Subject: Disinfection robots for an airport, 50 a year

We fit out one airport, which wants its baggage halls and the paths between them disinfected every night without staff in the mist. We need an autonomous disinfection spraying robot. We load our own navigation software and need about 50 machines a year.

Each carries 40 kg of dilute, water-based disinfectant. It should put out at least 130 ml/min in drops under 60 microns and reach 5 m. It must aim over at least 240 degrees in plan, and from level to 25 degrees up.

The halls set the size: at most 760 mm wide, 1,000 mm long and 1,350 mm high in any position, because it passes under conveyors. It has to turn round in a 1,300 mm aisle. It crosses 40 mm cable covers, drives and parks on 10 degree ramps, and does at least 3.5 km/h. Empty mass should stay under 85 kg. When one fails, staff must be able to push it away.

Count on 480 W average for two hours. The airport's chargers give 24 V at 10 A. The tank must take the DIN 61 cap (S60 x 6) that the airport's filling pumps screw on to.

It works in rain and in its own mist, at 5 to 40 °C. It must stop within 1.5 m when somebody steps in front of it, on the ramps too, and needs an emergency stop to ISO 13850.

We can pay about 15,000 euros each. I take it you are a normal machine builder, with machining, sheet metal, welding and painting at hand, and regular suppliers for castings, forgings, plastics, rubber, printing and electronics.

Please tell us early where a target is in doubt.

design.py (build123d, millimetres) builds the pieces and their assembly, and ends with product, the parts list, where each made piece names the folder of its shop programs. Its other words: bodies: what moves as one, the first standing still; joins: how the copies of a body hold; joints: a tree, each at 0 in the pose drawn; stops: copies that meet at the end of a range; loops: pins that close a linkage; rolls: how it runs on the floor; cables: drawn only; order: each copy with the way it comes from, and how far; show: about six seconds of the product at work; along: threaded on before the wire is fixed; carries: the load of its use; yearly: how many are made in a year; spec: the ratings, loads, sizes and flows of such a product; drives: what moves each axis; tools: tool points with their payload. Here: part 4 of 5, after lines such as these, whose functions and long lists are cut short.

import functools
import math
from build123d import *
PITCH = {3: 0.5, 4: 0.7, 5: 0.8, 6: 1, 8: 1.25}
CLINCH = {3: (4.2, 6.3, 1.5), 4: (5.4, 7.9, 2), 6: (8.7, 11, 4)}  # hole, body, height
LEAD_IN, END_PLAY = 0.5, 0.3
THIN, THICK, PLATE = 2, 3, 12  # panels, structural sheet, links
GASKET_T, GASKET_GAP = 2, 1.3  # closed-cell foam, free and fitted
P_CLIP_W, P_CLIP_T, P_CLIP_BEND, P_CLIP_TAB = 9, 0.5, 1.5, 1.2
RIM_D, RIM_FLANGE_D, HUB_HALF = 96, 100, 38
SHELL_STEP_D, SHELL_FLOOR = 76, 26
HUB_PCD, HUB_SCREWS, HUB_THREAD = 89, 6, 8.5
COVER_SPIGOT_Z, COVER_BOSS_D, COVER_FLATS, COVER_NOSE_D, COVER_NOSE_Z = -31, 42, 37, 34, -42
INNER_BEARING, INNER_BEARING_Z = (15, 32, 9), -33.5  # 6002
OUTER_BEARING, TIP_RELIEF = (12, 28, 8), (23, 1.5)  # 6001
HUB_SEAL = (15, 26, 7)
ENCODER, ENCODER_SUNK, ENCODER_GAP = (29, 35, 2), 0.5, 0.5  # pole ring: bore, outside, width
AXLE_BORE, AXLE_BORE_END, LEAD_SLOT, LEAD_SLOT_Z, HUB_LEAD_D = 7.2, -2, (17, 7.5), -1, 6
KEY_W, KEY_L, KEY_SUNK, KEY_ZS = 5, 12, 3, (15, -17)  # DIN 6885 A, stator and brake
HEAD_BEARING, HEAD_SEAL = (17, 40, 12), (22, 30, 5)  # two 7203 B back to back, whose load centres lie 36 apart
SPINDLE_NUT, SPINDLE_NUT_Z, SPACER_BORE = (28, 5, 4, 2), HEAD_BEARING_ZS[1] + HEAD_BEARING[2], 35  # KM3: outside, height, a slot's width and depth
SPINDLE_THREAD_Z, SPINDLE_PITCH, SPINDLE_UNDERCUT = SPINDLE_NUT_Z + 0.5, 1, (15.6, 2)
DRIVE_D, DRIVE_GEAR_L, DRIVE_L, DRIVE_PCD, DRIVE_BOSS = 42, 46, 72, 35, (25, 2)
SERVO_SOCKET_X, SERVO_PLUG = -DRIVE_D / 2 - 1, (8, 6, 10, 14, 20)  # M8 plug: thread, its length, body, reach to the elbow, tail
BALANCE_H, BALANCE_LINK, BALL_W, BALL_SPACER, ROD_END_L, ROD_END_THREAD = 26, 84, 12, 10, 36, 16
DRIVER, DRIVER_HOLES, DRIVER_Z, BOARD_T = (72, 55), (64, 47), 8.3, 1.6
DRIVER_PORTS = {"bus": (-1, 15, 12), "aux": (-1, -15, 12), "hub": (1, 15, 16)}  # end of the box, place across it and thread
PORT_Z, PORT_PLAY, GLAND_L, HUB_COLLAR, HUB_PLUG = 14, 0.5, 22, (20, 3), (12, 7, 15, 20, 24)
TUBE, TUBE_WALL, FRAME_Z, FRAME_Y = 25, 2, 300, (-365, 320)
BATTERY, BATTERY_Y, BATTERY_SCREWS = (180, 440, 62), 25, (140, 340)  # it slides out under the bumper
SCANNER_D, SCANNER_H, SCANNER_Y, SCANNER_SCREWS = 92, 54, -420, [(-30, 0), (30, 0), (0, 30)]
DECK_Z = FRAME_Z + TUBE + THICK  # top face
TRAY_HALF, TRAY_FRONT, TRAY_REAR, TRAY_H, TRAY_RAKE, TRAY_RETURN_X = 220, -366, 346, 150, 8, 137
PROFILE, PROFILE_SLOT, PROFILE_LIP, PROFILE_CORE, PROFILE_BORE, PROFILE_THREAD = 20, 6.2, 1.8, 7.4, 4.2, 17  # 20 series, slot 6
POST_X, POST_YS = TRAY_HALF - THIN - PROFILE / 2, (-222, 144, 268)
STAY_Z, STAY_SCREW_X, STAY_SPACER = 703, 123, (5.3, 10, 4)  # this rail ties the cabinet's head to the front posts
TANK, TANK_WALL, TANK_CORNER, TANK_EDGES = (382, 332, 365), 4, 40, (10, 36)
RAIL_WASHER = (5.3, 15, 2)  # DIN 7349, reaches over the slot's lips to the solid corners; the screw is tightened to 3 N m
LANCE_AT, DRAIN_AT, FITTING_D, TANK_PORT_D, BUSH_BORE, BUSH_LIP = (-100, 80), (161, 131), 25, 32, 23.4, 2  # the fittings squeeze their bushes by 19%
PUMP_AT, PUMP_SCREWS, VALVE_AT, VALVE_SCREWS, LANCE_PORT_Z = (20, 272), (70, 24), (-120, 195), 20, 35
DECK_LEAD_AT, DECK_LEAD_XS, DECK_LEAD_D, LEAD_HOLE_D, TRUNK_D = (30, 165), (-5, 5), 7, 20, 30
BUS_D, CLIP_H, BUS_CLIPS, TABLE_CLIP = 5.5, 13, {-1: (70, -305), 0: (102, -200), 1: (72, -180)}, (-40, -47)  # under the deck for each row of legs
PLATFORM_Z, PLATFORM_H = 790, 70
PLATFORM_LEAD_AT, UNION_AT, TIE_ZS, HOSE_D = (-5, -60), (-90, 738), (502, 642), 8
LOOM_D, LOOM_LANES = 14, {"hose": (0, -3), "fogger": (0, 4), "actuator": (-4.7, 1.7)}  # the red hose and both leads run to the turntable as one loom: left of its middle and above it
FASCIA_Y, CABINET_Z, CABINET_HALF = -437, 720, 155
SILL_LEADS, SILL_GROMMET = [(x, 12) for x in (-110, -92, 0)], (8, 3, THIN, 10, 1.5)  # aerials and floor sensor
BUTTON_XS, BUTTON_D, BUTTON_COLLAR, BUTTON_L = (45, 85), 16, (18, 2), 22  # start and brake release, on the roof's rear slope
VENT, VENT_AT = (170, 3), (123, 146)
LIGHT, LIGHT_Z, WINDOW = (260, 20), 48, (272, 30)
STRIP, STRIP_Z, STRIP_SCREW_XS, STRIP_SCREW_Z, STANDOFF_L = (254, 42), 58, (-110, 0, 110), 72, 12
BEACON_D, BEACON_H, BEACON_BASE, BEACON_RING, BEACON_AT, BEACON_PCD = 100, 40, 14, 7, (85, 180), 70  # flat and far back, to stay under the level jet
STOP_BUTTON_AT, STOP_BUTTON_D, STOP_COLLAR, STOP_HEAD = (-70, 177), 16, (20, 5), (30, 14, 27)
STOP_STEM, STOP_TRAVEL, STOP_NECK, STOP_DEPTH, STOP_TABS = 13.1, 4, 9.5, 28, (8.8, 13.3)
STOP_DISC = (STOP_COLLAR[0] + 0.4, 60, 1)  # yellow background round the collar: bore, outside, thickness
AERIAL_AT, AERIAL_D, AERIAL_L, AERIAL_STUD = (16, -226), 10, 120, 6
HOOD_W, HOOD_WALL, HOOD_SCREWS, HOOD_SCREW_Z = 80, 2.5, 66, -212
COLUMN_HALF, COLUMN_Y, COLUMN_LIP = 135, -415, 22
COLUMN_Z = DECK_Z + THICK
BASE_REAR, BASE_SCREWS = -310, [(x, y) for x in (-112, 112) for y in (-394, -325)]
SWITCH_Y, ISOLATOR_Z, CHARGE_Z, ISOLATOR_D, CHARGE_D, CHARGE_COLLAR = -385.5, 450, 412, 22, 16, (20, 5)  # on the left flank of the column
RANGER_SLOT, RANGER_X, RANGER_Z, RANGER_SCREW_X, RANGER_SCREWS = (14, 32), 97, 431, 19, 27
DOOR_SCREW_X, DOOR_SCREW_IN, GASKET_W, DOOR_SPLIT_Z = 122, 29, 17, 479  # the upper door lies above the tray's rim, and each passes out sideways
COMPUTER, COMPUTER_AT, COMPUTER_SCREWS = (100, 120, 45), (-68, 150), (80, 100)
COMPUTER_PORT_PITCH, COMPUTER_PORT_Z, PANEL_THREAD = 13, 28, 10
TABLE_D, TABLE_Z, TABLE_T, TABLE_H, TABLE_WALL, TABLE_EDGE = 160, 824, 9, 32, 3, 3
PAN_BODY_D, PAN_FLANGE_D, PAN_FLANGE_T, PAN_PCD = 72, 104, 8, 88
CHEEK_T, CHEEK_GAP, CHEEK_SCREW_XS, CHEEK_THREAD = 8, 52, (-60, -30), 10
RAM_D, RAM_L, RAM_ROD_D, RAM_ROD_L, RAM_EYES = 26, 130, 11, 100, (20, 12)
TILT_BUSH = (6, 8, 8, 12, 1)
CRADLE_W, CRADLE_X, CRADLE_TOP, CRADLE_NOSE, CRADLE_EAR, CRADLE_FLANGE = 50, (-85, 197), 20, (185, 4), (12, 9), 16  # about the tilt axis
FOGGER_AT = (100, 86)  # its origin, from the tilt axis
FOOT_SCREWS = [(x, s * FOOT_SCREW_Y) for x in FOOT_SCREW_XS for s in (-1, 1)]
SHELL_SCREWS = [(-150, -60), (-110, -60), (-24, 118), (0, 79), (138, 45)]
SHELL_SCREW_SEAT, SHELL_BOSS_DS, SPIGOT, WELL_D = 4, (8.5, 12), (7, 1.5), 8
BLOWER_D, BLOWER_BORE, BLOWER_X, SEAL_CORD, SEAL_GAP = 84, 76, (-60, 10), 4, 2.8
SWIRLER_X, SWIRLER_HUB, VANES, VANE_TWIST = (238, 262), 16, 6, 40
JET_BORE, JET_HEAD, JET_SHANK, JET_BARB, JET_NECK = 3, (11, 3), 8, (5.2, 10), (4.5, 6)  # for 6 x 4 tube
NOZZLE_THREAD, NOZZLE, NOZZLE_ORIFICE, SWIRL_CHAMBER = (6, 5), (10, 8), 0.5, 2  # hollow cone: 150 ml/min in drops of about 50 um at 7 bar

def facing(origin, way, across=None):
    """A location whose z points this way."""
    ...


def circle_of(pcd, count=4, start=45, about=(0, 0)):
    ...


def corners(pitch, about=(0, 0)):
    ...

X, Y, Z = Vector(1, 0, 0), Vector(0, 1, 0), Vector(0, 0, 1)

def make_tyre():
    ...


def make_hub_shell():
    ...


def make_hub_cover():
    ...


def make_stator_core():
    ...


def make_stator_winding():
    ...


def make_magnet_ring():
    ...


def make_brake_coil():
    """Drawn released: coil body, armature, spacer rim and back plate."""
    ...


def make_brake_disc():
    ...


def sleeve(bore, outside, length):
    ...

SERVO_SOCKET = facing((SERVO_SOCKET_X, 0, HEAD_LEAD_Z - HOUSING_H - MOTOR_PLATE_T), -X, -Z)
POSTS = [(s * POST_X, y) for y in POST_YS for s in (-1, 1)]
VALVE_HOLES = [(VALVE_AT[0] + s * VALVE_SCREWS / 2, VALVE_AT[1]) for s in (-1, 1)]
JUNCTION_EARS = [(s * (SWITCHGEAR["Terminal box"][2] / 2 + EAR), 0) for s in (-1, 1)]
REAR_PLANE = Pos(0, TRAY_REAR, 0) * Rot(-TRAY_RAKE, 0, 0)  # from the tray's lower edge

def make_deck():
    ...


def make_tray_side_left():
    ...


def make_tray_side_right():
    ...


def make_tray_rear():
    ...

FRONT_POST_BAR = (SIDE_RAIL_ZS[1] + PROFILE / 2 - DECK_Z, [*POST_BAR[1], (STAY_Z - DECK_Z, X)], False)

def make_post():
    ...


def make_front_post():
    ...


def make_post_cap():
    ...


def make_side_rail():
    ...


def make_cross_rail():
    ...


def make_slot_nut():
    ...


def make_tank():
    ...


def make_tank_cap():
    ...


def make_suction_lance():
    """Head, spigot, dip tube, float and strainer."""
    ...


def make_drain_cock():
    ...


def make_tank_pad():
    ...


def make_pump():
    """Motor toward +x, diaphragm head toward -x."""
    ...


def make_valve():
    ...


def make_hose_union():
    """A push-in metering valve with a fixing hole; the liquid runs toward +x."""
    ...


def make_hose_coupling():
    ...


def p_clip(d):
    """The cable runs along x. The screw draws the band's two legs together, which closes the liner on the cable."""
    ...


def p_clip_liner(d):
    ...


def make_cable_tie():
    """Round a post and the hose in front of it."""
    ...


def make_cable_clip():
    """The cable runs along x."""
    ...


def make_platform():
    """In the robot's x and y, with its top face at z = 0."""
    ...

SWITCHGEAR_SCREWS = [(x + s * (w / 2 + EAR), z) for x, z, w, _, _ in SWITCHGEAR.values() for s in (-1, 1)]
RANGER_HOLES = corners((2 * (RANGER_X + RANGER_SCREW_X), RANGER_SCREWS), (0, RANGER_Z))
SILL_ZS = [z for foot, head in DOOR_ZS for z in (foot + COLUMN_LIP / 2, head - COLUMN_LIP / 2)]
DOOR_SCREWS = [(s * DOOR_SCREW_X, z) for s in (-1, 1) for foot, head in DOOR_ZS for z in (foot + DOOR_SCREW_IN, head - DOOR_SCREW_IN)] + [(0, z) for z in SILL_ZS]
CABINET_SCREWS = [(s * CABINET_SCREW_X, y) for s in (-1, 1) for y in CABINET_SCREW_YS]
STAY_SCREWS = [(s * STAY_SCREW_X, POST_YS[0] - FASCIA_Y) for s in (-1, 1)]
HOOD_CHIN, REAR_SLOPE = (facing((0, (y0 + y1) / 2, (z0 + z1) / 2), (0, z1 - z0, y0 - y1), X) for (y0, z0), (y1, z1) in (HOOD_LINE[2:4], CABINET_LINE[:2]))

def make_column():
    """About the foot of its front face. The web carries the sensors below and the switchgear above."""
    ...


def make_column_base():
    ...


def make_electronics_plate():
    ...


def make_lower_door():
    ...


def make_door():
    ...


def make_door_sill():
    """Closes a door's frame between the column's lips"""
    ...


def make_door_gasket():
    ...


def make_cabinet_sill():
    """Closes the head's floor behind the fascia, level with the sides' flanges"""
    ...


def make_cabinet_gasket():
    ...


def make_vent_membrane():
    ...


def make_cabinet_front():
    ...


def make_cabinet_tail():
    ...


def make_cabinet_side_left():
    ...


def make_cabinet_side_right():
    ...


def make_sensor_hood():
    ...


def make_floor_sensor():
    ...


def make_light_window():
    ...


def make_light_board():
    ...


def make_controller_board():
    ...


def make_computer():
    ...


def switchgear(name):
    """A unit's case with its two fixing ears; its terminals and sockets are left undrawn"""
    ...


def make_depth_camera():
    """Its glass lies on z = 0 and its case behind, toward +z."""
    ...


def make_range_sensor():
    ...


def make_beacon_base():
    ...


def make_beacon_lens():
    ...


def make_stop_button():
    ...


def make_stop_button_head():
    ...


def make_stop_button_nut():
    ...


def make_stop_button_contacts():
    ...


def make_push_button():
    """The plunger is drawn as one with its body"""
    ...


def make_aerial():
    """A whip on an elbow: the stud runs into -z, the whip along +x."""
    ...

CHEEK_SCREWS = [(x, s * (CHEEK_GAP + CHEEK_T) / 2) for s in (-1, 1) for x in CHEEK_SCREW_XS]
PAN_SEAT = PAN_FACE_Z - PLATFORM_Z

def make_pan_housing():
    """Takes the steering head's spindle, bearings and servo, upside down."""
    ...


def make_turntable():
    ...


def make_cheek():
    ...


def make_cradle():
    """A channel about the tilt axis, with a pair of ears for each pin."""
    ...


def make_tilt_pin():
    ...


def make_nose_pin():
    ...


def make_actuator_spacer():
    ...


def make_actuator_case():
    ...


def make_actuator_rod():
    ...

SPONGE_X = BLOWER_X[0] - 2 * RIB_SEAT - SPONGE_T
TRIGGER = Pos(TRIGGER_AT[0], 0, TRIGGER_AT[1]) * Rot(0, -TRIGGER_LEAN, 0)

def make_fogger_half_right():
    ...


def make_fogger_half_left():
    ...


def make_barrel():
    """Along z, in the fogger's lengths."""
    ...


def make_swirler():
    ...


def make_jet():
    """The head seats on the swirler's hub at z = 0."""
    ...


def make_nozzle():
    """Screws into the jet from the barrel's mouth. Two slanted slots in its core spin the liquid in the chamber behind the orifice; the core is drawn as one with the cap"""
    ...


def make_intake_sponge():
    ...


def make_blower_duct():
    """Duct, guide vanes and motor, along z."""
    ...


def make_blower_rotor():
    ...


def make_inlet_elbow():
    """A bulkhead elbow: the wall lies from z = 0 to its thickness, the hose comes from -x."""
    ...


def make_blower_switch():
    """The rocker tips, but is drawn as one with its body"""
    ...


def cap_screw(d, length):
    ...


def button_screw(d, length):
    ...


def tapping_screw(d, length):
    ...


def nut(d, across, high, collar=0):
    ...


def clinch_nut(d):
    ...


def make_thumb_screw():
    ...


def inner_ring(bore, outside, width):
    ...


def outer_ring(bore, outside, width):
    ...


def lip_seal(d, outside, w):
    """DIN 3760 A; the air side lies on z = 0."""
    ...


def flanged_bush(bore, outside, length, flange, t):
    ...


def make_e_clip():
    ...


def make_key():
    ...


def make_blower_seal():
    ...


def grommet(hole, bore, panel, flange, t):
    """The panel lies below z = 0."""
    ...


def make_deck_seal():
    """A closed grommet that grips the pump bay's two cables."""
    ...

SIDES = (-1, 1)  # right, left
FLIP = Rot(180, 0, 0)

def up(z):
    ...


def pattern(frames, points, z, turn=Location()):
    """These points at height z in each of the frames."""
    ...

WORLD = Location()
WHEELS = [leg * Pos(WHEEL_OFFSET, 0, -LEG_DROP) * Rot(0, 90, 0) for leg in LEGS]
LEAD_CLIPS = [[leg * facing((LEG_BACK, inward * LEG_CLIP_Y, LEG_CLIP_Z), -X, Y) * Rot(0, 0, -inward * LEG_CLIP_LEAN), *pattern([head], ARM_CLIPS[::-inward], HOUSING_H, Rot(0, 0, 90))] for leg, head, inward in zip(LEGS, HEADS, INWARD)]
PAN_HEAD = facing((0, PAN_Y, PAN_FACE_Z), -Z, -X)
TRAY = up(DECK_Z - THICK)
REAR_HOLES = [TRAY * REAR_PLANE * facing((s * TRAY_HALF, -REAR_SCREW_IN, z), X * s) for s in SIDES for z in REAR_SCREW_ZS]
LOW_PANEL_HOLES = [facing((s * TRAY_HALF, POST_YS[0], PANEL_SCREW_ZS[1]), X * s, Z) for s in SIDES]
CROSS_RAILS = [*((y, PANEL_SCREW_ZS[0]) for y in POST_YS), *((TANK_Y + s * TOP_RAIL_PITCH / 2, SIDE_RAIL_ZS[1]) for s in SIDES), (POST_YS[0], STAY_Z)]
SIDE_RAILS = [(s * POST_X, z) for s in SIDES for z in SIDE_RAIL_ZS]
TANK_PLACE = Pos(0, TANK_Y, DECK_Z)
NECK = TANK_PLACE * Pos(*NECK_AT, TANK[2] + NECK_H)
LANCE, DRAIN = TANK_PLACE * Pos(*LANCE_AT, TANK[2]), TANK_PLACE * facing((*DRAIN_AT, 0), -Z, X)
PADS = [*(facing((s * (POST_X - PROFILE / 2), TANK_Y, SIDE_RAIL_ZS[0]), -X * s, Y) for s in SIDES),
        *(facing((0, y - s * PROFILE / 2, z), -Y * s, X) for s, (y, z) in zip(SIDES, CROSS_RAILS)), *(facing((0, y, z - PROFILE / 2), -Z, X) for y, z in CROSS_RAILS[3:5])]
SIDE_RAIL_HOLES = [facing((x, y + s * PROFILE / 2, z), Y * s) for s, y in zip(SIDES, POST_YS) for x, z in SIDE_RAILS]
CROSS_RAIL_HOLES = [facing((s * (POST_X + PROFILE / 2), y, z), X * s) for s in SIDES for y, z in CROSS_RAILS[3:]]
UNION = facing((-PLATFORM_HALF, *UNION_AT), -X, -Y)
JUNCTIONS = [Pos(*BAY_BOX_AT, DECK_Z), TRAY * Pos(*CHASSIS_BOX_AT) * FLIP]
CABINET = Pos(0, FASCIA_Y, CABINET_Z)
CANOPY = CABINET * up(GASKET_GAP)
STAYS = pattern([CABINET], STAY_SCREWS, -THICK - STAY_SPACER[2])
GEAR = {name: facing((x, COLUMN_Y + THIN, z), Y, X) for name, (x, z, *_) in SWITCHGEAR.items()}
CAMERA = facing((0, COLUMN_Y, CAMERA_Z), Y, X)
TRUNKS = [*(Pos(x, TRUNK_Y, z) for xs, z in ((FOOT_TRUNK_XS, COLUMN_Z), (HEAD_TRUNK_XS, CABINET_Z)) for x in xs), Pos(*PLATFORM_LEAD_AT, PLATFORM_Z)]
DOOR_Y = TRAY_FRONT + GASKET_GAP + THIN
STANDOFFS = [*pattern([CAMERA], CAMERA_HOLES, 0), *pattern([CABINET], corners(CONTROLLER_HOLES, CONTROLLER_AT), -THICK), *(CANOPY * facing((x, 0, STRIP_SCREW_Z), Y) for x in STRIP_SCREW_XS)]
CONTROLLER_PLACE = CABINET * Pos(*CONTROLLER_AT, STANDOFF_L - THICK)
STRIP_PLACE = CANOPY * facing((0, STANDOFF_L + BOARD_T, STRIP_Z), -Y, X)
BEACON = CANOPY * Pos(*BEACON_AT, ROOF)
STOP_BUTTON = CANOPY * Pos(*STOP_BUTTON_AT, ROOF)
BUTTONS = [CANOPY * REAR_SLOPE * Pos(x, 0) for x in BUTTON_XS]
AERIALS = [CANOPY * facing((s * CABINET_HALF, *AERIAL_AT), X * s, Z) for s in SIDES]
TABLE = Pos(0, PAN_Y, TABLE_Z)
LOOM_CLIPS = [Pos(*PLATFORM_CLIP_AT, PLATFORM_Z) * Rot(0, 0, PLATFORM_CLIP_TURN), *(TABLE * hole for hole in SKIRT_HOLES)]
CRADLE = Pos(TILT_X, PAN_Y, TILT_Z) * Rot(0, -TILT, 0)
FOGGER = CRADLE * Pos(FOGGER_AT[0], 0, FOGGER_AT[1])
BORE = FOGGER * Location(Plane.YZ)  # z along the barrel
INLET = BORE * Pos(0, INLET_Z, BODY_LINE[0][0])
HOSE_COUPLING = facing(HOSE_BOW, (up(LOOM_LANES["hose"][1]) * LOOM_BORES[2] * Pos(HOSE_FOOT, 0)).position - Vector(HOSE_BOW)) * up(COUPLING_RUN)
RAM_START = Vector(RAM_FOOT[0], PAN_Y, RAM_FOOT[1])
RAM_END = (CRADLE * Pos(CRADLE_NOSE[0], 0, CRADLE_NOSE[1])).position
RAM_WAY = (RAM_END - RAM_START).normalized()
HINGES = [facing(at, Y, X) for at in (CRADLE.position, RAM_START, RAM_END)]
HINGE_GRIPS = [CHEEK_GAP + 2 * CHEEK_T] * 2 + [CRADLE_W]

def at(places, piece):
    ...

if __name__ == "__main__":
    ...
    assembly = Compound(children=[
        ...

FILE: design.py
        *at([clip for clips in LEAD_CLIPS for clip in clips], p_clip_liner(HUB_LEAD_D)),  # Lead clip liner
        *at([clip * up(P_CLIP_TAB) for clips in LEAD_CLIPS for clip in clips], button_screw(4, 10)),  # Lead clip screw
        *at([wheel * up(z) for wheel in WHEELS for z in KEY_ZS], make_key()),  # Key
        *at(WHEELS, make_stator_core()),  # Stator
        *at(WHEELS, make_stator_winding()),  # Stator winding
        *at(WHEELS, make_magnet_ring()),  # Magnet ring
        *at([wheel * up(SHELL_FLOOR + ENCODER_SUNK) * FLIP for wheel in WHEELS], sleeve(*ENCODER)),  # Encoder ring
        *at(WHEELS, make_brake_coil()),  # Brake coil
        *at(WHEELS, make_brake_disc()),  # Brake disc
        *at(WHEELS, make_hub_shell()),  # Hub shell
        *at(WHEELS, make_hub_cover()),  # Hub cover
        *at(pattern(WHEELS, circle_of(HUB_PCD, HUB_SCREWS, 0), -HUB_HALF, FLIP), cap_screw(3, 10)),  # Hub screw
        *at([wheel * up(INNER_BEARING_Z) for wheel in WHEELS], outer_ring(*INNER_BEARING)),  # Cover bearing outer
        *at([wheel * up(INNER_BEARING_Z) for wheel in WHEELS], inner_ring(*INNER_BEARING)),  # Cover bearing inner
        *at([wheel * up(SHELL_FLOOR) for wheel in WHEELS], outer_ring(*OUTER_BEARING)),  # Shell bearing outer
        *at([wheel * up(SHELL_FLOOR) for wheel in WHEELS], inner_ring(*OUTER_BEARING)),  # Shell bearing inner
        *at([wheel * up(COVER_NOSE_Z) for wheel in WHEELS], lip_seal(*HUB_SEAL)),  # Hub seal
        *at(WHEELS, make_tyre()),  # Tyre

        TRAY * make_deck(),  # Deck-1
        Pos(*DECK_LEAD_AT, DECK_Z) * make_deck_seal(),  # Deck seal-1
        TRAY * make_tray_side_right(),  # Tray side right-1
        TRAY * make_tray_side_left(),  # Tray side left-1
        TRAY * REAR_PLANE * make_tray_rear(),  # Tray rear-1
        *at([hole * up(-2 * THIN) * FLIP for hole in REAR_HOLES], clinch_nut(4)),  # Tray rear nut
        *at(REAR_HOLES, button_screw(4, 8)),  # Tray rear screw
        *at(pattern([WORLD], POSTS[2:], DECK_Z), make_post()),  # Post
        *at(pattern([WORLD], POSTS[:2], DECK_Z), make_front_post()),  # Front post
        *at(pattern([WORLD], POSTS[:2], DECK_Z + FRONT_POST_BAR[0]), make_post_cap()),  # Post cap
        *at(pattern([WORLD], POSTS, FRAME_Z + TUBE - TUBE_WALL, FLIP), cap_screw(5, 16)),  # Post screw
        *at([facing((x, POST_YS[0] + PROFILE / 2, z), Y, X) for x, z in SIDE_RAILS], make_side_rail()),  # Side rail
        *at(SIDE_RAIL_HOLES + CROSS_RAIL_HOLES, sleeve(*RAIL_WASHER)),  # Rail washer
        *at([hole * up(RAIL_WASHER[2]) for hole in SIDE_RAIL_HOLES], button_screw(5, 35)),  # Side rail screw
        *at([facing((PROFILE / 2 - POST_X, y, z), X, Y) for y, z in CROSS_RAILS], make_cross_rail()),  # Cross rail
        *at([hole * up(RAIL_WASHER[2]) for hole in CROSS_RAIL_HOLES], button_screw(5, 35)),  # Cross rail screw
        *at([facing((s * TRAY_HALF, y, z), X * s) for s in SIDES for y, z in CROSS_RAILS[:3]], button_screw(5, 35)),  # Panel screw
        *at([hole * up(-THIN) for hole in LOW_PANEL_HOLES] + STAYS, make_slot_nut()),  # Slot nut
        *at(LOW_PANEL_HOLES, button_screw(5, 8)),  # Low panel screw
        TANK_PLACE * make_tank(),  # Tank-1
        *at(PADS, make_tank_pad()),  # Tank pad
        NECK * make_tank_cap(),  # Tank cap-1
        *at([LANCE, DRAIN], grommet(TANK_PORT_D, BUSH_BORE, TANK_WALL, TANK_PORT_D + 2 * BUSH_LIP, BUSH_LIP)),  # Tank bush
        LANCE * make_suction_lance(),  # Suction lance-1
        DRAIN * make_drain_cock(),  # Drain cock-1
        Pos(*PUMP_AT, DECK_Z) * make_pump(),  # Pump-1
        Pos(*VALVE_AT, DECK_Z) * make_valve(),  # Solenoid valve-1
        *at(pattern([TRAY], corners(PUMP_SCREWS, PUMP_AT) + VALVE_HOLES, 0, FLIP), button_screw(4, 10)),  # Pump bay screw
        *at(pattern(JUNCTIONS, JUNCTION_EARS, -THICK, FLIP), clinch_nut(4)),  # Junction nut
        *at(pattern(JUNCTIONS, JUNCTION_EARS, THICK), button_screw(4, 10)),  # Junction screw
        *at([Pos(s * POST_X, POST_YS[1], z) * Rot(0, 0, 90 + 90 * s) for s in SIDES for z in TIE_ZS], make_cable_tie()),  # Cable tie
        *at([*pattern([TRAY], [(s * x, y) for x, y in BUS_CLIPS.values() for s in SIDES], 0, FLIP), TABLE * Pos(*TABLE_CLIP)], make_cable_clip()),  # Cable clip
        up(PLATFORM_Z) * make_platform(),  # Platform-1
        *at(pattern([WORLD], POSTS[2:], PLATFORM_Z), button_screw(5, 12)),  # Platform screw
        UNION * make_hose_union(),  # Metering valve-1
        UNION * up(4) * cap_screw(3, 10),  # Metering valve screw-1
        UNION * up(-THICK) * FLIP * clinch_nut(3),  # Metering valve nut-1

        Pos(0, COLUMN_Y, DECK_Z) * make_column_base(),  # Column base-1
        Pos(0, COLUMN_Y, COLUMN_Z) * make_column(),  # Column-1
        CABINET * make_electronics_plate(),  # Electronics plate-1
        *at([facing((0, TRAY_FRONT, z), -Y, X) for z in SILL_ZS], make_door_sill()),  # Door sill
        *at(STAYS, sleeve(*STAY_SPACER)),  # Stay spacer
        *at(pattern([CABINET], STAY_SCREWS, 0), button_screw(5, 12)),  # Stay screw
        *at(pattern([WORLD], BASE_SCREWS, COLUMN_Z), clinch_nut(6)),  # Column nut
        *at(pattern([TRAY], BASE_SCREWS, 0, FLIP), button_screw(6, 12)),  # Column screw
        *at(TRUNKS, grommet(TRUNK_D, 24, THICK, 34, 2)),  # Trunk grommet
        facing((0, DOOR_Y, COLUMN_Z), -Y, X) * make_lower_door(),  # Lower door-1
        facing((0, DOOR_Y, DOOR_SPLIT_Z), -Y, X) * make_door(),  # Door-1
        facing((0, TRAY_FRONT + GASKET_T, COLUMN_Z), -Y, X) * make_door_gasket(),  # Door gasket-1
        *at([facing((x, TRAY_FRONT - THIN, z), -Y) for x, z in DOOR_SCREWS], clinch_nut(4)),  # Door nut
        *at([facing((x, DOOR_Y, z), Y) for x, z in DOOR_SCREWS], make_thumb_screw()),  # Door screw
        *at(STANDOFFS, sleeve(3, CLINCH[3][0], STANDOFF_L)),  # Standoff
        *at([post * up(STANDOFF_L + t) for post, t in zip(STANDOFFS, [2] * 2 + [BOARD_T] * 7)], button_screw(3, 6)),  # Standoff screw
        CAMERA * make_depth_camera(),  # Depth camera-1
        *at([facing((s * RANGER_X, COLUMN_Y, RANGER_Z), Y, X * s) for s in SIDES], make_range_sensor()),  # Range sensor
        *at([facing((x, COLUMN_Y, z), -Y) for x, z in RANGER_HOLES], button_screw(3, 8)),  # Range sensor screw
        GEAR["Fuse holder"] * switchgear("Fuse holder"),  # Fuse holder-1
        GEAR["Contactor"] * switchgear("Contactor"),  # Contactor-1
        GEAR["Converter"] * switchgear("Converter"),  # Converter-1
        *at([GEAR["Terminal box"], *JUNCTIONS], switchgear("Terminal box")),  # Terminal box
        *at([facing((x, COLUMN_Y, z), -Y) for x, z in SWITCHGEAR_SCREWS], clinch_nut(4)),  # Switchgear nut
        *at([facing((x, COLUMN_Y + THIN + THICK, z), Y) for x, z in SWITCHGEAR_SCREWS], button_screw(4, 8)),  # Switchgear screw
        CABINET * Pos(*COMPUTER_AT) * make_computer(),  # Computer-1
        *at(pattern([CABINET], corners(COMPUTER_SCREWS, COMPUTER_AT), -THICK, FLIP), button_screw(4, 10)),  # Computer screw
        CONTROLLER_PLACE * make_controller_board(),  # Controller board-1
        CANOPY * make_cabinet_front(),  # Cabinet front-1
        CANOPY * make_cabinet_tail(),  # Cabinet tail-1
        CANOPY * make_cabinet_sill(),  # Cabinet sill-1
        *at(pattern([CANOPY], SILL_LEADS, THIN), grommet(*SILL_GROMMET)),  # Sill grommet
        CABINET * make_cabinet_gasket(),  # Cabinet gasket-1
        CANOPY * Pos(-CABINET_HALF, 0, 0) * make_cabinet_side_right(),  # Cabinet side right-1
        CANOPY * Pos(CABINET_HALF, 0, 0) * make_cabinet_side_left(),  # Cabinet side left-1
        *at([CANOPY * facing((s * (CABINET_HALF - THIN), *VENT_AT), -X * s, Y) for s in SIDES], make_vent_membrane()),  # Vent membrane
        *at(pattern([CANOPY], CABINET_SCREWS, THIN), clinch_nut(4)),  # Cabinet nut
        *at(pattern([CABINET], CABINET_SCREWS, -THICK, FLIP), button_screw(4, 10)),  # Cabinet screw
        CANOPY * facing((0, THIN, LIGHT_Z), Y, X) * make_light_window(),  # Light window-1
        STRIP_PLACE * make_light_board(),  # Light board-1
        CANOPY * make_sensor_hood(),  # Sensor hood-1
        CANOPY * HOOD_CHIN * make_floor_sensor(),  # Floor sensor-1
        *at([CANOPY * facing((s * HOOD_SCREWS / 2, THIN, HOOD_SCREW_Z), Y) for s in SIDES], tapping_screw(3.9, 13)),  # Hood screw
        BEACON * make_beacon_base(),  # Beacon-1
        BEACON * make_beacon_lens(),  # Beacon lens-1
        BEACON * up(BEACON_BASE) * sleeve(BEACON_D - 3, BEACON_D, BEACON_RING),  # Beacon ring-1
        *at(pattern([BEACON], circle_of(BEACON_PCD, 3, 0), -THIN, FLIP), button_screw(4, 10)),  # Beacon screw
        STOP_BUTTON * make_stop_button(),  # Stop button-1
        STOP_BUTTON * make_stop_button_head(),  # Stop button head-1
        STOP_BUTTON * make_stop_button_nut(),  # Stop button nut-1
        STOP_BUTTON * make_stop_button_contacts(),  # Stop button contacts-1
        STOP_BUTTON * sleeve(*STOP_DISC),  # Stop disc-1
        *at(BUTTONS, make_push_button()),  # Push button
        *at([button * up(-THIN) * FLIP for button in BUTTONS], nut(BUTTON_D, 19, 2.5)),  # Push button nut
        *at(AERIALS, make_aerial()),  # Aerial
        *at([aerial * up(-THIN) * FLIP for aerial in AERIALS], nut(AERIAL_STUD, 8, 2)),  # Aerial nut

        PAN_HEAD * make_pan_housing(),  # Pan housing-1
        *at(pattern([PAN_HEAD], circle_of(PAN_PCD), PAN_SEAT + THICK), cap_screw(5, 12)),  # Pan housing screw
        TABLE * make_turntable(),  # Turntable-1
        *at(LOOM_CLIPS, p_clip(LOOM_D)),  # Loom clip
        *at(LOOM_CLIPS, p_clip_liner(LOOM_D)),  # Loom clip liner
        *at([clip * up(P_CLIP_TAB) for clip in LOOM_CLIPS], button_screw(4, 10)),  # Loom clip screw
        LOOM_CLIPS[0] * up(-THICK) * FLIP * clinch_nut(4),  # Loom clip nut-1
        *at([TABLE * facing((0, s * (CHEEK_GAP + CHEEK_T) / 2, 0), -Y, X) for s in SIDES], make_cheek()),  # Cheek
        *at(pattern([TABLE], CHEEK_SCREWS, -TABLE_T, FLIP), button_screw(4, 16)),  # Cheek screw
        *at([CRADLE * facing((0, s * CHEEK_GAP / 2, 0), -Y * s) for s in SIDES], flanged_bush(*TILT_BUSH)),  # Tilt bush
        CRADLE * make_cradle(),  # Cradle-1
        *at(HINGES[:2], make_tilt_pin()),  # Tilt pin
        HINGES[2] * make_nose_pin(),  # Nose pin-1
        *at([hinge * turn * up(grip / 2 + END_PLAY) for hinge, grip in zip(HINGES, HINGE_GRIPS) for turn in (FLIP, WORLD)], make_e_clip()),  # E-clip
        *at([hinge * turn * up(eye / 2 + 0.1) for hinge, eye in zip(HINGES[1:], RAM_EYES) for turn in (FLIP, WORLD)], make_actuator_spacer()),  # Actuator spacer
        facing(RAM_START, RAM_WAY, Y.cross(RAM_WAY)) * make_actuator_case(),  # Actuator-1
        facing(RAM_END, RAM_WAY, Y.cross(RAM_WAY)) * make_actuator_rod(),  # Actuator rod-1

        FOGGER * make_fogger_half_right(),  # Fogger half right-1
        FOGGER * make_fogger_half_left(),  # Fogger half left-1
        *at([FOGGER * facing((x, SHELL_SCREW_SEAT, z), Y) for x, z in SHELL_SCREWS], tapping_screw(3.9, 13)),  # Shell screw
        *at(pattern([FOGGER], FOOT_SCREWS, CRADLE_TOP - THICK - FOGGER_AT[1], FLIP), tapping_screw(3.9, 13)),  # Foot screw
        BORE * Rot(0, 0, 90) * make_barrel(),  # Barrel-1
        BORE * up(SWIRLER_X[0]) * make_swirler(),  # Swirler-1
        BORE * up(SWIRLER_X[1]) * make_jet(),  # Jet-1
        BORE * up(SWIRLER_X[1] + JET_HEAD[1]) * make_nozzle(),  # Nozzle-1
        BORE * up(SPONGE_X) * make_intake_sponge(),  # Intake sponge-1
        BORE * make_blower_duct(),  # Blower-1
        BORE * make_blower_rotor(),  # Blower rotor-1
        BORE * up(BLOWER_X[1] + SEAL_GAP / 2) * make_blower_seal(),  # Blower seal-1
        INLET * make_inlet_elbow(),  # Inlet elbow-1
        HOSE_COUPLING * make_hose_coupling(),  # Hose coupling-1
        FOGGER * TRIGGER * make_blower_switch(),  # Blower switch-1
    ])


# ---------------------------------------------------------------- the product

BAR, SHEET, STEEL = "aluminium 6061-T6", "aluminium 5052-H32", "structural steel S355"
EXTRUDED, SHAFT = "aluminium 6063-T6", "alloy steel 42CrMo4"  # the steel bar is bought quenched and tempered
BLACK, BLACK_PAINT, WHITE_PAINT = "black anodised", "black paint", "white paint"
MADE = {
    (EXTRUDED, BLACK_PAINT): ["Frame rail", "Cross tube"],
    (EXTRUDED, BLACK): ["Head cover"],
    (EXTRUDED, "anodised aluminium"): ["Post", "Front post", "Side rail", "Cross rail"],
    (SHEET, BLACK_PAINT): ["Lamp tab", "Hull", "Hull wall", "Deck", "Platform"],
    (SHEET, "light grey paint"): ["Hatch"],
    (SHEET, WHITE_PAINT): ["Tray side right", "Tray side left", "Tray rear", "Column base", "Column", "Electronics plate", "Door sill", "Lower door", "Door", "Cabinet front", "Cabinet tail", "Cabinet sill", "Cabinet side right", "Cabinet side left"],
    (BAR, BLACK): ["Cross beam", "Pivot hub", "Rocker", "Bogie", "Balance bar", "Front housing", "Rear housing", "Middle arm", "Motor plate", "Leg", "Hub shell", "Hub cover", "Pan housing", "Turntable", "Cheek"],
    (BAR, "aluminium"): ["Bearing spacer"],
    (STEEL, BLACK_PAINT): ["Bumper", "Bumper arm", "Scanner shelf", "Cradle"],
    (SHAFT, "nickel"): ["Pivot pin", "Axle"],
    (SHAFT, "black nickel"): ["Spindle"],
    (STEEL, "zinc steel"): ["Torque arm"],
    ("stainless steel 304", "stainless steel"): ["Beam shim"],
    ("stainless steel 303", "stainless steel"): ["Ball spacer"],
    ("stainless steel 420", "stainless steel"): ["Tilt pin", "Nose pin"],
    ("acetal (POM)", "black plastic"): ["Actuator spacer"],
    ("ASA", "black plastic"): ["Driver box"],
    ("ASA", "white plastic"): ["Sensor hood"],
    ("HDPE", "#e9e9ea plastic"): ["Tank"],
    ("acrylic", "#d98cf5 plastic"): ["Light window"],
    ("rubber NR", "dark grey rubber"): ["Tyre"],
    ("foam", "black foam"): ["Door gasket", "Cabinet gasket", "Driver gasket", "Tank pad"],
    ("FR4", "green plastic"): ["Driver board", "Controller board", "Light board"],
}

STANDARD = {  # every screw and plain nut in metal gets medium thread locker
    "ISO7380 M3x6": ["Head cover screw", "Standoff screw"],
    "ISO7380 M3x8": ["Range sensor screw"],
    "ISO7380 M4x8": ["Tray rear screw", "Switchgear screw"],
    "ISO7380 M4x10": ["Scanner screw", "Pump bay screw", "Junction screw", "Cabinet screw", "Computer screw", "Beacon screw"],
    "ISO7380 M4x10 thread locked": ["Lead clip screw", "Loom clip screw"],
    "ISO7380 M4x12": ["Driver box screw"],
    "ISO7380 M4x16": ["Cheek screw", "Torque arm screw"],
    "ISO7380 M5x8": ["Low panel screw"],
    "ISO7380 M5x12": ["Platform screw", "Stay screw"],
    "ISO7380 M5x35": ["Side rail screw", "Cross rail screw", "Panel screw"],
    "ISO7380 M6x12": ["Battery screw", "Bumper screw", "Column screw"],
    "ISO7380 M6x16": ["Lamp screw"],
    "ISO4762 M3x10": ["Hub screw", "Metering valve screw"],
    "ISO4762 M4x16": ["Motor plate screw"],
    "ISO4762 M5x12": ["Pan housing screw"],
    "ISO4762 M5x16": ["Leg screw", "Post screw"],
    "ISO4762 M6x16": ["Bogie pin screw", "Pivot hub screw"],
    "ISO4762 M6x20": ["Hull pin screw"],
    "ISO4762 M6x25": ["Arm screw"],
    "ISO4762 M8x35": ["Rod end screw"],
    "ISO4762 M8x40": ["Stop screw"],
    "ISO10642 M3x12": ["Servo screw"],
    "ISO10642 M5x16": ["Spindle screw"],
    "TAPPING 2.9x8": ["Driver board screw"],
    "TAPPING 3.9x13": ["Hood screw", "Foot screw"],
    "ROD M8x40": ["Link rod"],
    "ISO10511 M4": ["Hatch nut"],
    "ISO7040 M6": ["Hull pin nut"],
    "ISO4032 M8": ["Stop nut"],
    "ISO4035 M8": ["Jam nut"],
    "ISO4032 M12x1.25": ["Axle nut"],
    "ISO7089 M12": ["Axle washer"],
    "CLINCH M3": ["Metering valve nut"],
    "CLINCH M4": ["Tray rear nut", "Junction nut", "Door nut", "Switchgear nut", "Cabinet nut", "Loom clip nut"],
    "CLINCH M6": ["Bumper nut", "Column nut"],
    "STUD M4x10": ["Hatch stud"],
    "STANDOFF M3x12": ["Standoff"],
    "GLAND M12": ["Driver gland"],
    "DIN6799 5": ["E-clip"],
    "BEARING 6001": ["Shell bearing outer", "Shell bearing inner"],
    "BEARING 6002": ["Cover bearing outer", "Cover bearing inner"],
}


def unit(name, material, finish, grams, threads=(), **more):
    return {"bought": name, "material": material, "finish": finish, "grams": grams, **({"threads": list(threads)} if threads else {}), **more}


def taps(d, points, depth, z=0, pitch=None):
    return [{"male": False, "d": d, "pitch": pitch or PITCH[d], "from": [*p, z], "to": [*p, z + depth]} for p in points]


def stud(d, pitch, length=PANEL_THREAD):
    return [{"male": True, "d": d, "pitch": pitch, "from": [0, 0, 0], "to": [0, 0, -length]}]


AXIS = [(0, 0)]
SERVO_THREADS = [*taps(3, circle_of(DRIVE_PCD), 8), {"male": False, "d": SERVO_PLUG[0], "pitch": 1, "from": list(SERVO_SOCKET.position), "to": list((SERVO_SOCKET * up(-SERVO_PLUG[1] - 1)).position)}]
HUB_MOTOR = "frameless outer-rotor brushless motor 82 x 26, 20 poles, 24 V, 50 W, 150 rpm, 3 N m at 2.8 A, 8 N m peak, Hall sensors, magnetic ring encoder of 4096 counts"
SERVO = "brushless planetary servo gear motor 42 mm, 24 V, 12 W, 100:1, 15 rpm, 5 N m, 10 N m peak, gear good for 30 N m of shock, absolute encoder and CAN driver, IP65"
SPINDLE_BEARING = "angular contact ball bearing 7203 B, 17 x 40 x 12, sealed, for pairing, C0 5.5 kN"
BRAKE = "thin spring-applied holding brake 71 x 20, 3.2 N m static, 24 V, 7 W"
ACTUATOR = "mini linear actuator 24 V, 10 W, 120 N, 8 mm/s, stroke 50, self-locking to 600 N, potentiometer and end switches"
MIST_GUN = "hand mist gun with brushless blower motor 24 V, 240 W, 20000 rpm, its driver, and a screw-in hollow-cone nozzle 0.5 mm"
BALL_JOINT = "female rod end M8, right-hand, bore 8, 10 kN"
RUBBER_STOP = "bonded rubber stop bush 8 x 20 x 23"
SCANNER = "2D laser scanner 12 V, 4 W, 30 m, IP65, with a contact that its stop field opens"  # 1.2 m of field against 0.4 m to stop on the level; down a slope of 10 degrees the full robot needs 1.2 m plus reaction and outruns it, until the brakes are stronger
WORK_LAMP = "LED work lamp 3 inch, 24 V, 9 W, with yoke"
BLUE_BEACON = "flat LED beacon 100 mm, 40 high, blue, 24 V, 3 W, with base gasket"
CHARGE_INLET = "circular charging socket M16, 2 poles, 16 A, IP67, with rubber cap"
EMERGENCY = "emergency stop button 16 mm, 30 mm head, twist release, 2 NC"
SMALL_P_CLIP, LARGE_P_CLIP = (f"P-clip {d} mm, DIN 3016, band 9 wide, rubber-lined stainless steel, M4" for d in (HUB_LEAD_D, LOOM_D))
UNITS = {
    "Stator": unit(HUB_MOTOR, "electrical steel", "steel", 370),
    "Stator winding": unit(HUB_MOTOR, "copper", "copper", 190),
    "Magnet ring": unit(HUB_MOTOR, "steel and NdFeB", "nickel", 245),
    "Encoder ring": unit(HUB_MOTOR, "bonded ferrite", "black plastic", 2),
    "Brake coil": unit(BRAKE, "steel", "zinc steel", 400),
    "Brake disc": unit(BRAKE, "friction lining", "black plastic", 15),
    "Servo": unit(SERVO, "steel", "steel", 520, SERVO_THREADS),
    "Servo shaft": unit(SERVO, "steel C45", "steel", 19),
    "Braking resistor": unit("aluminium-clad braking resistor 10 ohm, 50 W", "aluminium", "gold anodised aluminium", 130, SERVO_THREADS),
    "Servo plug": unit("angled plug M8 with coupling screw, 4 poles, 4 A, IP67", "PA6", "black plastic", 8, stud(SERVO_PLUG[0], 1, SERVO_PLUG[1])),
    "Hub socket": unit("keyed hybrid panel socket M16, 3 x 10 A and 9 x 1 A, with O-ring and wires, IP67", "brass", "black nickel", 14, stud(DRIVER_PORTS["hub"][2], 1, 8) + taps(HUB_PLUG[0], AXIS, -HUB_PLUG[1] - 1, HUB_COLLAR[1], 1)),
    "Hub socket nut": unit("hex lock nut M16x1, 19 across flats, 2.5 high", "brass", "nickel", 2, taps(DRIVER_PORTS["hub"][2], AXIS, 2.5, pitch=1)),
    "Hub plug": unit("angled hybrid plug with coupling screw, 3 x 10 A and 9 x 1 A, IP67", "PA6", "black plastic", 18, stud(HUB_PLUG[0], 1, HUB_PLUG[1])),
    "Driver gland nut": unit("hex lock nut M12x1.5, 15 across flats, 2.8 high", "brass", "nickel", 2, taps(DRIVER_PORTS["bus"][2], AXIS, 2.8, pitch=1.5)),
    "Actuator": unit(ACTUATOR, "aluminium", BLACK, 150),
    "Actuator rod": unit(ACTUATOR, "aluminium", BLACK, 30),
    "Fogger half right": unit(MIST_GUN, "PP", "#0b4fc0 plastic", 250),
    "Fogger half left": unit(MIST_GUN, "PP", "#0b4fc0 plastic", 250),
    "Shell screw": unit(MIST_GUN, "stainless steel 304", "stainless steel", 1.5, stud(3.9, -1.3, 13)),
    "Barrel": unit(MIST_GUN, "ABS", "#e6c419 plastic", 104),
    "Swirler": unit(MIST_GUN, "ABS", "#e6c419 plastic", 17),
    "Jet": unit(MIST_GUN, "PP", "black plastic", 1, taps(NOZZLE_THREAD[0], AXIS, -NOZZLE_THREAD[1] - 1, JET_HEAD[1])),
    "Nozzle": unit(MIST_GUN, "stainless steel 316", "stainless steel", 5, stud(NOZZLE_THREAD[0], 1, NOZZLE_THREAD[1])),
    "Intake sponge": unit(MIST_GUN, "foam", "black foam", 3),
    "Inlet elbow": unit(MIST_GUN, "PP", "red plastic", 9),
    "Blower switch": unit(MIST_GUN, "PA6", "black plastic", 7),
    "Blower seal": unit(MIST_GUN, "rubber", "black rubber", 4),
    "Blower": unit(MIST_GUN, "PA6-GF30", "dark grey plastic", 290),
    "Blower rotor": unit(MIST_GUN, "PA6-GF30", "black plastic", 60),
    "Rod end": unit(BALL_JOINT, "zinc steel", "zinc steel", 33, taps(8, AXIS, ROD_END_THREAD, -ROD_END_L)),
    "Rod end ball": unit(BALL_JOINT, "bearing steel", "chrome", 10),
    "Stop sleeve": unit(RUBBER_STOP, "steel", "zinc steel", 14),
    "Stop rubber": unit(RUBBER_STOP, "rubber", "black rubber", 5),
    "Pivot bush": unit("flanged plain bush 20 x 23 x 16, flange 30, plastic", "filled PA6", "dark grey plastic", 3),
    "Tilt bush": unit("flanged plain bush 6 x 8 x 8, flange 12, plastic", "filled PA6", "dark grey plastic", 0.4),
    "Pivot circlip": unit("shaft circlip DIN 471 20 x 1.2, groove 19 x 1.3", "spring steel", "blackened steel", 1.3, flexible=True),
    "Spindle bearing outer": unit(SPINDLE_BEARING, "bearing steel", "steel", 44),
    "Spindle bearing inner": unit(SPINDLE_BEARING, "bearing steel", "steel", 21),
    "Spindle nut": unit("slotted bearing nut DIN 981 KM3, M17 x 1", "steel", "zinc steel", 13, taps(HEAD_BEARING[0], AXIS, SPINDLE_NUT[1], pitch=SPINDLE_PITCH)),
    "Hub seal": unit("rotary shaft seal 15 x 26 x 7, type A, nbr", "rubber", "black rubber", 5.5),
    "Spindle seal": unit("rotary shaft seal 22 x 30 x 5, type A, nbr", "rubber", "black rubber", 4.5),
    "Key": unit("parallel key DIN 6885 A 5 x 5 x 12", "steel C45", "steel", 2),
    "Slot nut": unit("T-slot nut M5, slot 6", "zinc steel", "zinc steel", 2, taps(5, AXIS, -4.6, -0.6)),
    "Stay spacer": unit("round spacer 5.3 x 10 x 4", "aluminium", "aluminium", 0.6),
    "Rail washer": unit("thick washer DIN 7349 5.3 x 15 x 2", "stainless steel 304", "stainless steel", 2.4),
    "Head cap": unit("tube end plug for tube 55 x 55 x 2", "LDPE", "black plastic", 12),
    "Post cap": unit("end cap for 20 x 20 profile", "PA6", "black plastic", 1),
    "Bumper plug": unit("tube end plug for tube 25 x 25 x 1-2.5", "LDPE", "black plastic", 3),
    "Head grommet": unit("rubber grommet for a 14 mm hole, 14 x 10, 2 mm panel", "rubber", "black rubber", 1),
    "Lead sleeve": unit("push-in rubber cable sleeve for a 6 mm lead", "rubber", "black rubber", 1),
    "Trunk grommet": unit("rubber grommet for a 30 mm hole, 30 x 24, 3 mm panel", "rubber", "black rubber", 3),
    "Deck seal": unit("sealing grommet for a 30 mm hole and two 7 mm cables, IP67", "rubber EPDM", "black rubber", 5),
    "Cable tie": unit("cable tie 4.8 x 200", "PA6", "black plastic", 1, flexible=True),
    "Cable clip": unit("self-adhesive stand-off cable clamp, 4 to 6 mm", "PA6", "black plastic", 1.2),
    "Lead clip": unit(SMALL_P_CLIP, "stainless steel 304", "blackened steel", 1.7),
    "Lead clip liner": unit(SMALL_P_CLIP, "rubber EPDM", "black rubber", 0.5),
    "Loom clip": unit(LARGE_P_CLIP, "stainless steel 304", "blackened steel", 2.7),
    "Loom clip liner": unit(LARGE_P_CLIP, "rubber EPDM", "black rubber", 0.9),
    "Battery": unit("lithium battery pack 24 V, 60 Ah, 7 x 18 cells of 3.5 Ah, 100 A, IP65, with handle, blind threaded bosses, protection board, 80 A fuse, and a charging input behind a 15 A fuse and a diode", "aluminium case", "dark grey paint", 9500, taps(6, corners(BATTERY_SCREWS), 11)),
    "Main switch": unit("battery isolator switch 48 V, 100 A, M22, IP66", "PA6", "black plastic", 70, stud(ISOLATOR_D, 1)),
    "Main switch nut": unit("hex lock nut M22x1, 26 across flats, 2.5 high", "brass", "nickel", 4, taps(ISOLATOR_D, AXIS, 2.5, pitch=1)),
    "Charging socket": unit(CHARGE_INLET, "zinc", "nickel", 12, stud(CHARGE_D, 1)),
    "Charging socket cap": unit(CHARGE_INLET, "rubber", "black rubber", 1.5),
    "Charging socket nut": unit("hex lock nut M16x1, 19 across flats, 2.5 high", "brass", "nickel", 2, taps(CHARGE_D, AXIS, 2.5, pitch=1)),
    "Fuse holder": unit("bolt-down fuse holder with 70 A fuse, 32 V", "PBT", "black plastic", 60),
    "Contactor": unit("DC contactor 100 A, coil 24 V, 4 W", "PBT", "black plastic", 190),
    "Converter": unit("DC-DC converter 24 V to 12 V, 5 A, potted", "aluminium", "aluminium", 140),
    "Terminal box": unit("sealed distribution box with keyed sockets and blade fuses, 32 V, 80 A", "PA6", "grey plastic", 120),
    "Computer": unit("fanless ARM computer 12 V, 15 W, with radio and inertial sensor", "aluminium", "dark grey paint", 650, taps(4, corners(COMPUTER_SCREWS), 9)),
    "Depth camera": unit("stereo depth camera, USB 5 V, 2 W", "aluminium", "black plastic", 140),
    "Range sensor": unit("time-of-flight range sensor 5 V, 12 m, IP65", "PC", "black plastic", 15, taps(3, [(RANGER_SCREW_X, s * RANGER_SCREWS / 2) for s in SIDES], 8, THIN)),
    "Floor sensor": unit("potted optical time-of-flight sensor 5 V, 2 m, I2C, IP67", "ABS", "white plastic", 6),
    "Scanner": unit(SCANNER, "aluminium", "light grey paint", 400, taps(4, SCANNER_SCREWS, 9)),
    "Scanner window": unit(SCANNER, "PC", "black plastic", 10),
    "Safety edge": unit("self-adhesive safety switching edge 25 x 20, normally closed, 24 V", "rubber EPDM", "dark grey rubber", 190),
    "Lamp": unit(WORK_LAMP, "aluminium", BLACK_PAINT, 380, taps(6, AXIS, 11)),
    "Lamp lens": unit(WORK_LAMP, "PC", "chrome", 10),
    "Beacon": unit(BLUE_BEACON, "ABS", "black plastic", 110, taps(4, circle_of(BEACON_PCD, 3, 0), 10)),
    "Beacon lens": unit(BLUE_BEACON, "PC", "#1c3c96 plastic", 55),
    "Beacon ring": unit(BLUE_BEACON, "ABS", "chrome", 4),
    "Stop button": unit(EMERGENCY, "PA6", "light grey plastic", 5, stud(STOP_BUTTON_D, 1, STOP_NECK)),
    "Stop button head": unit(EMERGENCY, "PA6", "#7a1a1a plastic", 6),
    "Stop button nut": unit(EMERGENCY, "PA6", "grey plastic", 1.5, taps(STOP_BUTTON_D, AXIS, -4, -THIN, 1)),
    "Stop button contacts": unit(EMERGENCY, "PA6", "grey plastic", 5),
    "Stop disc": unit("self-adhesive yellow disc 60 x 1 with a 20.4 mm hole, for an emergency stop button", "PC", "#f2c200 plastic", 3),
    "Push button": unit("momentary push button 16 mm, 1 NO, 24 V, 3 A, IP67", "stainless steel 304", "stainless steel", 12, stud(BUTTON_D, 1)),
    "Push button nut": unit("hex lock nut M16x1, 19 across flats, 2.5 high", "brass", "nickel", 2, taps(BUTTON_D, AXIS, 2.5, pitch=1)),
    "Door screw": unit("knurled thumb screw M4 x 10, with collar, head 16 x 9.5", "stainless steel 303", "stainless steel", 8.5, stud(4, PITCH[4], 10)),
    "Sill grommet": unit("rubber grommet for an 8 mm hole, 8 x 3, 2 mm panel", "rubber", "black rubber", 0.4),
    "Vent membrane": unit("self-adhesive vent membrane 180 x 12 on a polyester carrier, IP66", "polyester", "grey plastic", 0.4),
    "Aerial": unit("bulkhead whip aerial 2.4 GHz with elbow", "ABS", "black plastic", 15, stud(AERIAL_STUD, 0.75)),
    "Aerial nut": unit("panel nut M6x0.75", "brass", "nickel", 0.5, taps(AERIAL_STUD, AXIS, 2, pitch=0.75)),
    "Tank cap": unit("vented screw cap DIN 61, S60 x 6, with EPDM gasket", "HDPE", "black plastic", 30),
    "Suction lance": unit("suction lance with barbed spigot, strainer and float level switch", "PP", "grey plastic", 110),
    "Tank bush": unit("EPDM tank bush for a 25 mm spigot in a 32 mm hole", "rubber EPDM", "black rubber", 4),
    "Drain cock": unit("drain cock with barbed spigot and tail for a 12 mm hose", "PP", "grey plastic", 22),
    "Pump": unit("diaphragm pump 24 V, 20 W, 7 bar, 0.5 l/min, EPDM, with bypass valve", "PP and steel", "black plastic", 620, taps(4, corners(PUMP_SCREWS), 9)),
    "Solenoid valve": unit("solenoid valve 2/2 for liquids, G1/8, 10 bar, 24 V, 5 W, closed at rest", "stainless steel 316", "stainless steel", 190, taps(4, [(s * VALVE_SCREWS / 2, 0) for s in SIDES], 8.5)),
    "Metering valve": unit("push-in metering valve, 8 mm tube", "PP", "red plastic", 12),
    "Hose coupling": unit("straight push-in coupling, 8 mm tube", "PP", "#f0a0a0 plastic", 7),
}
PIECES = {**{name: {"folder": name.lower().replace(" ", "_"), "material": material, "finish": finish} for (material, finish), names in MADE.items() for name in names},
          **{name: {"bought": size + " stainless" * size.startswith(("ISO", "TAPPING", "ROD"))} for size, names in STANDARD.items() for name in names}, **UNITS}


def of(k, *names, per=1):
    """The copies of these pieces in module k, which has so many of each."""
    return [f"{name}-{k * per + i + 1}" for name in names for i in range(per)]


def first(count, *names):
    return of(0, *names, per=count)


HANDS = ("right", "left")
NAMES = [f"{row} {hand}" for row in ("front", "rear", "middle") for hand in HANDS]
LINK_OF = [f"{link} {hand}" for link in ("bogie", "rocker", "bogie") for hand in HANDS]
LEG_OF = [f"leg {name}" for name in NAMES[:4]] + LINK_OF[4:]
ARMS = [*first(2, "Front housing", "Rear housing", "Middle arm")]
SWIVEL_HOUSINGS = [*ARMS[:4], "Pan housing-1"]
PLATE_OF = (0, 1, 2, 3, 5, 6)  # the fifth motor plate is the pan drive's
PADDED = ["Side rail-1", "Side rail-3", "Cross rail-1", "Cross rail-2", "Cross rail-4", "Cross rail-5"]
GUN = first(1, "Fogger half right", "Fogger half left", "Barrel", "Swirler", "Jet", "Nozzle", "Intake sponge", "Blower", "Blower seal", "Inlet elbow", "Blower switch") + first(len(SHELL_SCREWS), "Shell screw")


def spindle_set(k):
    return of(k, "Spindle", "Spindle nut", "Servo shaft") + of(k, "Spindle bearing inner", per=2) + of(k, "Spindle screw", per=4)


def lead_clip(k, i):
    """A steered corner's clips, counted from the wheel, each with its screw."""
    return of(len(LEAD_CLIPS[k]) * k + i, "Lead clip", "Lead clip liner", "Lead clip screw")


def loom_clip(i):
    return of(i, "Loom clip", "Loom clip liner", "Loom clip screw")


def pivot_set(k):
    return of(k, "Pivot hub") + of(k, "Pivot bush", per=2) + of(k, "Pivot hub screw", per=4)


BODIES = {"chassis": ["Hull-1"], "balance bar": ["Balance bar-1", *pivot_set(2), *first(2, "Rod end ball", "Ball spacer", "Rod end screw")]}
for k, hand in enumerate(HANDS):
    BODIES[f"rocker {hand}"] = [*of(k, "Rocker", "Stop sleeve", "Stop rubber", "Stop screw"), *pivot_set(k), *of(k + 3, "Pivot pin", "Pivot circlip"), *of(k, "Bogie pin screw", per=4), *of(k + 2, "Rod end ball", "Ball spacer", "Rod end screw")]
    BODIES[f"bogie {hand}"] = of(k, "Bogie") + pivot_set(k + 3)
    BODIES[f"link {hand}"] = of(k, "Link rod", "Rod end", "Jam nut") + of(k + 2, "Rod end", "Jam nut")
for k, name in enumerate(NAMES):
    BODIES[LINK_OF[k]] += [ARMS[k], *of(k, "Head cover", "Head cap", "Head grommet", "Driver box", "Driver board"), *of(k, "Head cover screw", "Driver box screw", per=2), *of(k, "Arm screw", "Driver board screw", per=4),
                           *of(PLATE_OF[k], "Motor plate", "Servo plug"), *of(PLATE_OF[k], "Motor plate screw", "Servo screw", per=4),
                           *of(k, "Driver gasket", "Hub socket", "Hub socket nut", "Hub plug"), *of(k, "Driver gland", "Driver gland nut", per=2)]
    BODIES[f"wheel {name}"] = of(k, "Hub shell", "Hub cover", "Tyre", "Magnet ring", "Encoder ring", "Brake disc", "Cover bearing outer", "Shell bearing outer", "Hub seal") + of(k, "Hub screw", per=HUB_SCREWS)
    if k < 4:
        BODIES[LINK_OF[k]] += of(k, "Servo", "Spindle seal", "Bearing spacer") + of(k, "Spindle bearing outer", per=2) + lead_clip(k, 1) + lead_clip(k, 2)
        BODIES[LEG_OF[k]] = spindle_set(k) + lead_clip(k, 0)
    else:
        BODIES[LEG_OF[k]] += of(k - 4, "Braking resistor") + of(k - 4, "Leg screw", per=4)
    BODIES[LEG_OF[k]] += of(k, "Leg", "Torque arm", "Torque arm screw", "Axle washer", "Axle nut", "Axle", "Lead sleeve", "Stator", "Stator winding", "Brake coil", "Cover bearing inner", "Shell bearing inner") + of(k, "Key", per=2)
BODIES |= {
    "turntable": ["Turntable-1", "Cable clip-7", *loom_clip(1), *loom_clip(2), *spindle_set(4), *first(2, "Cheek", "Tilt bush", "Tilt pin", "Actuator spacer"), *first(4, "Cheek screw", "E-clip")],
    "fogger": [*first(1, "Cradle", "Nose pin", "Hose coupling"), *GUN, *of(2, "E-clip", per=2), *of(1, "Actuator spacer", per=2), *first(4, "Foot screw")],
    "actuator": ["Actuator-1"], "actuator rod": ["Actuator rod-1"], "impeller": ["Blower rotor-1"], "stop button": ["Stop button head-1"], "tank cap": ["Tank cap-1"],
}


def joined(how, copies, *others):
    return [[copy, other, how] for copy in copies for other in others]
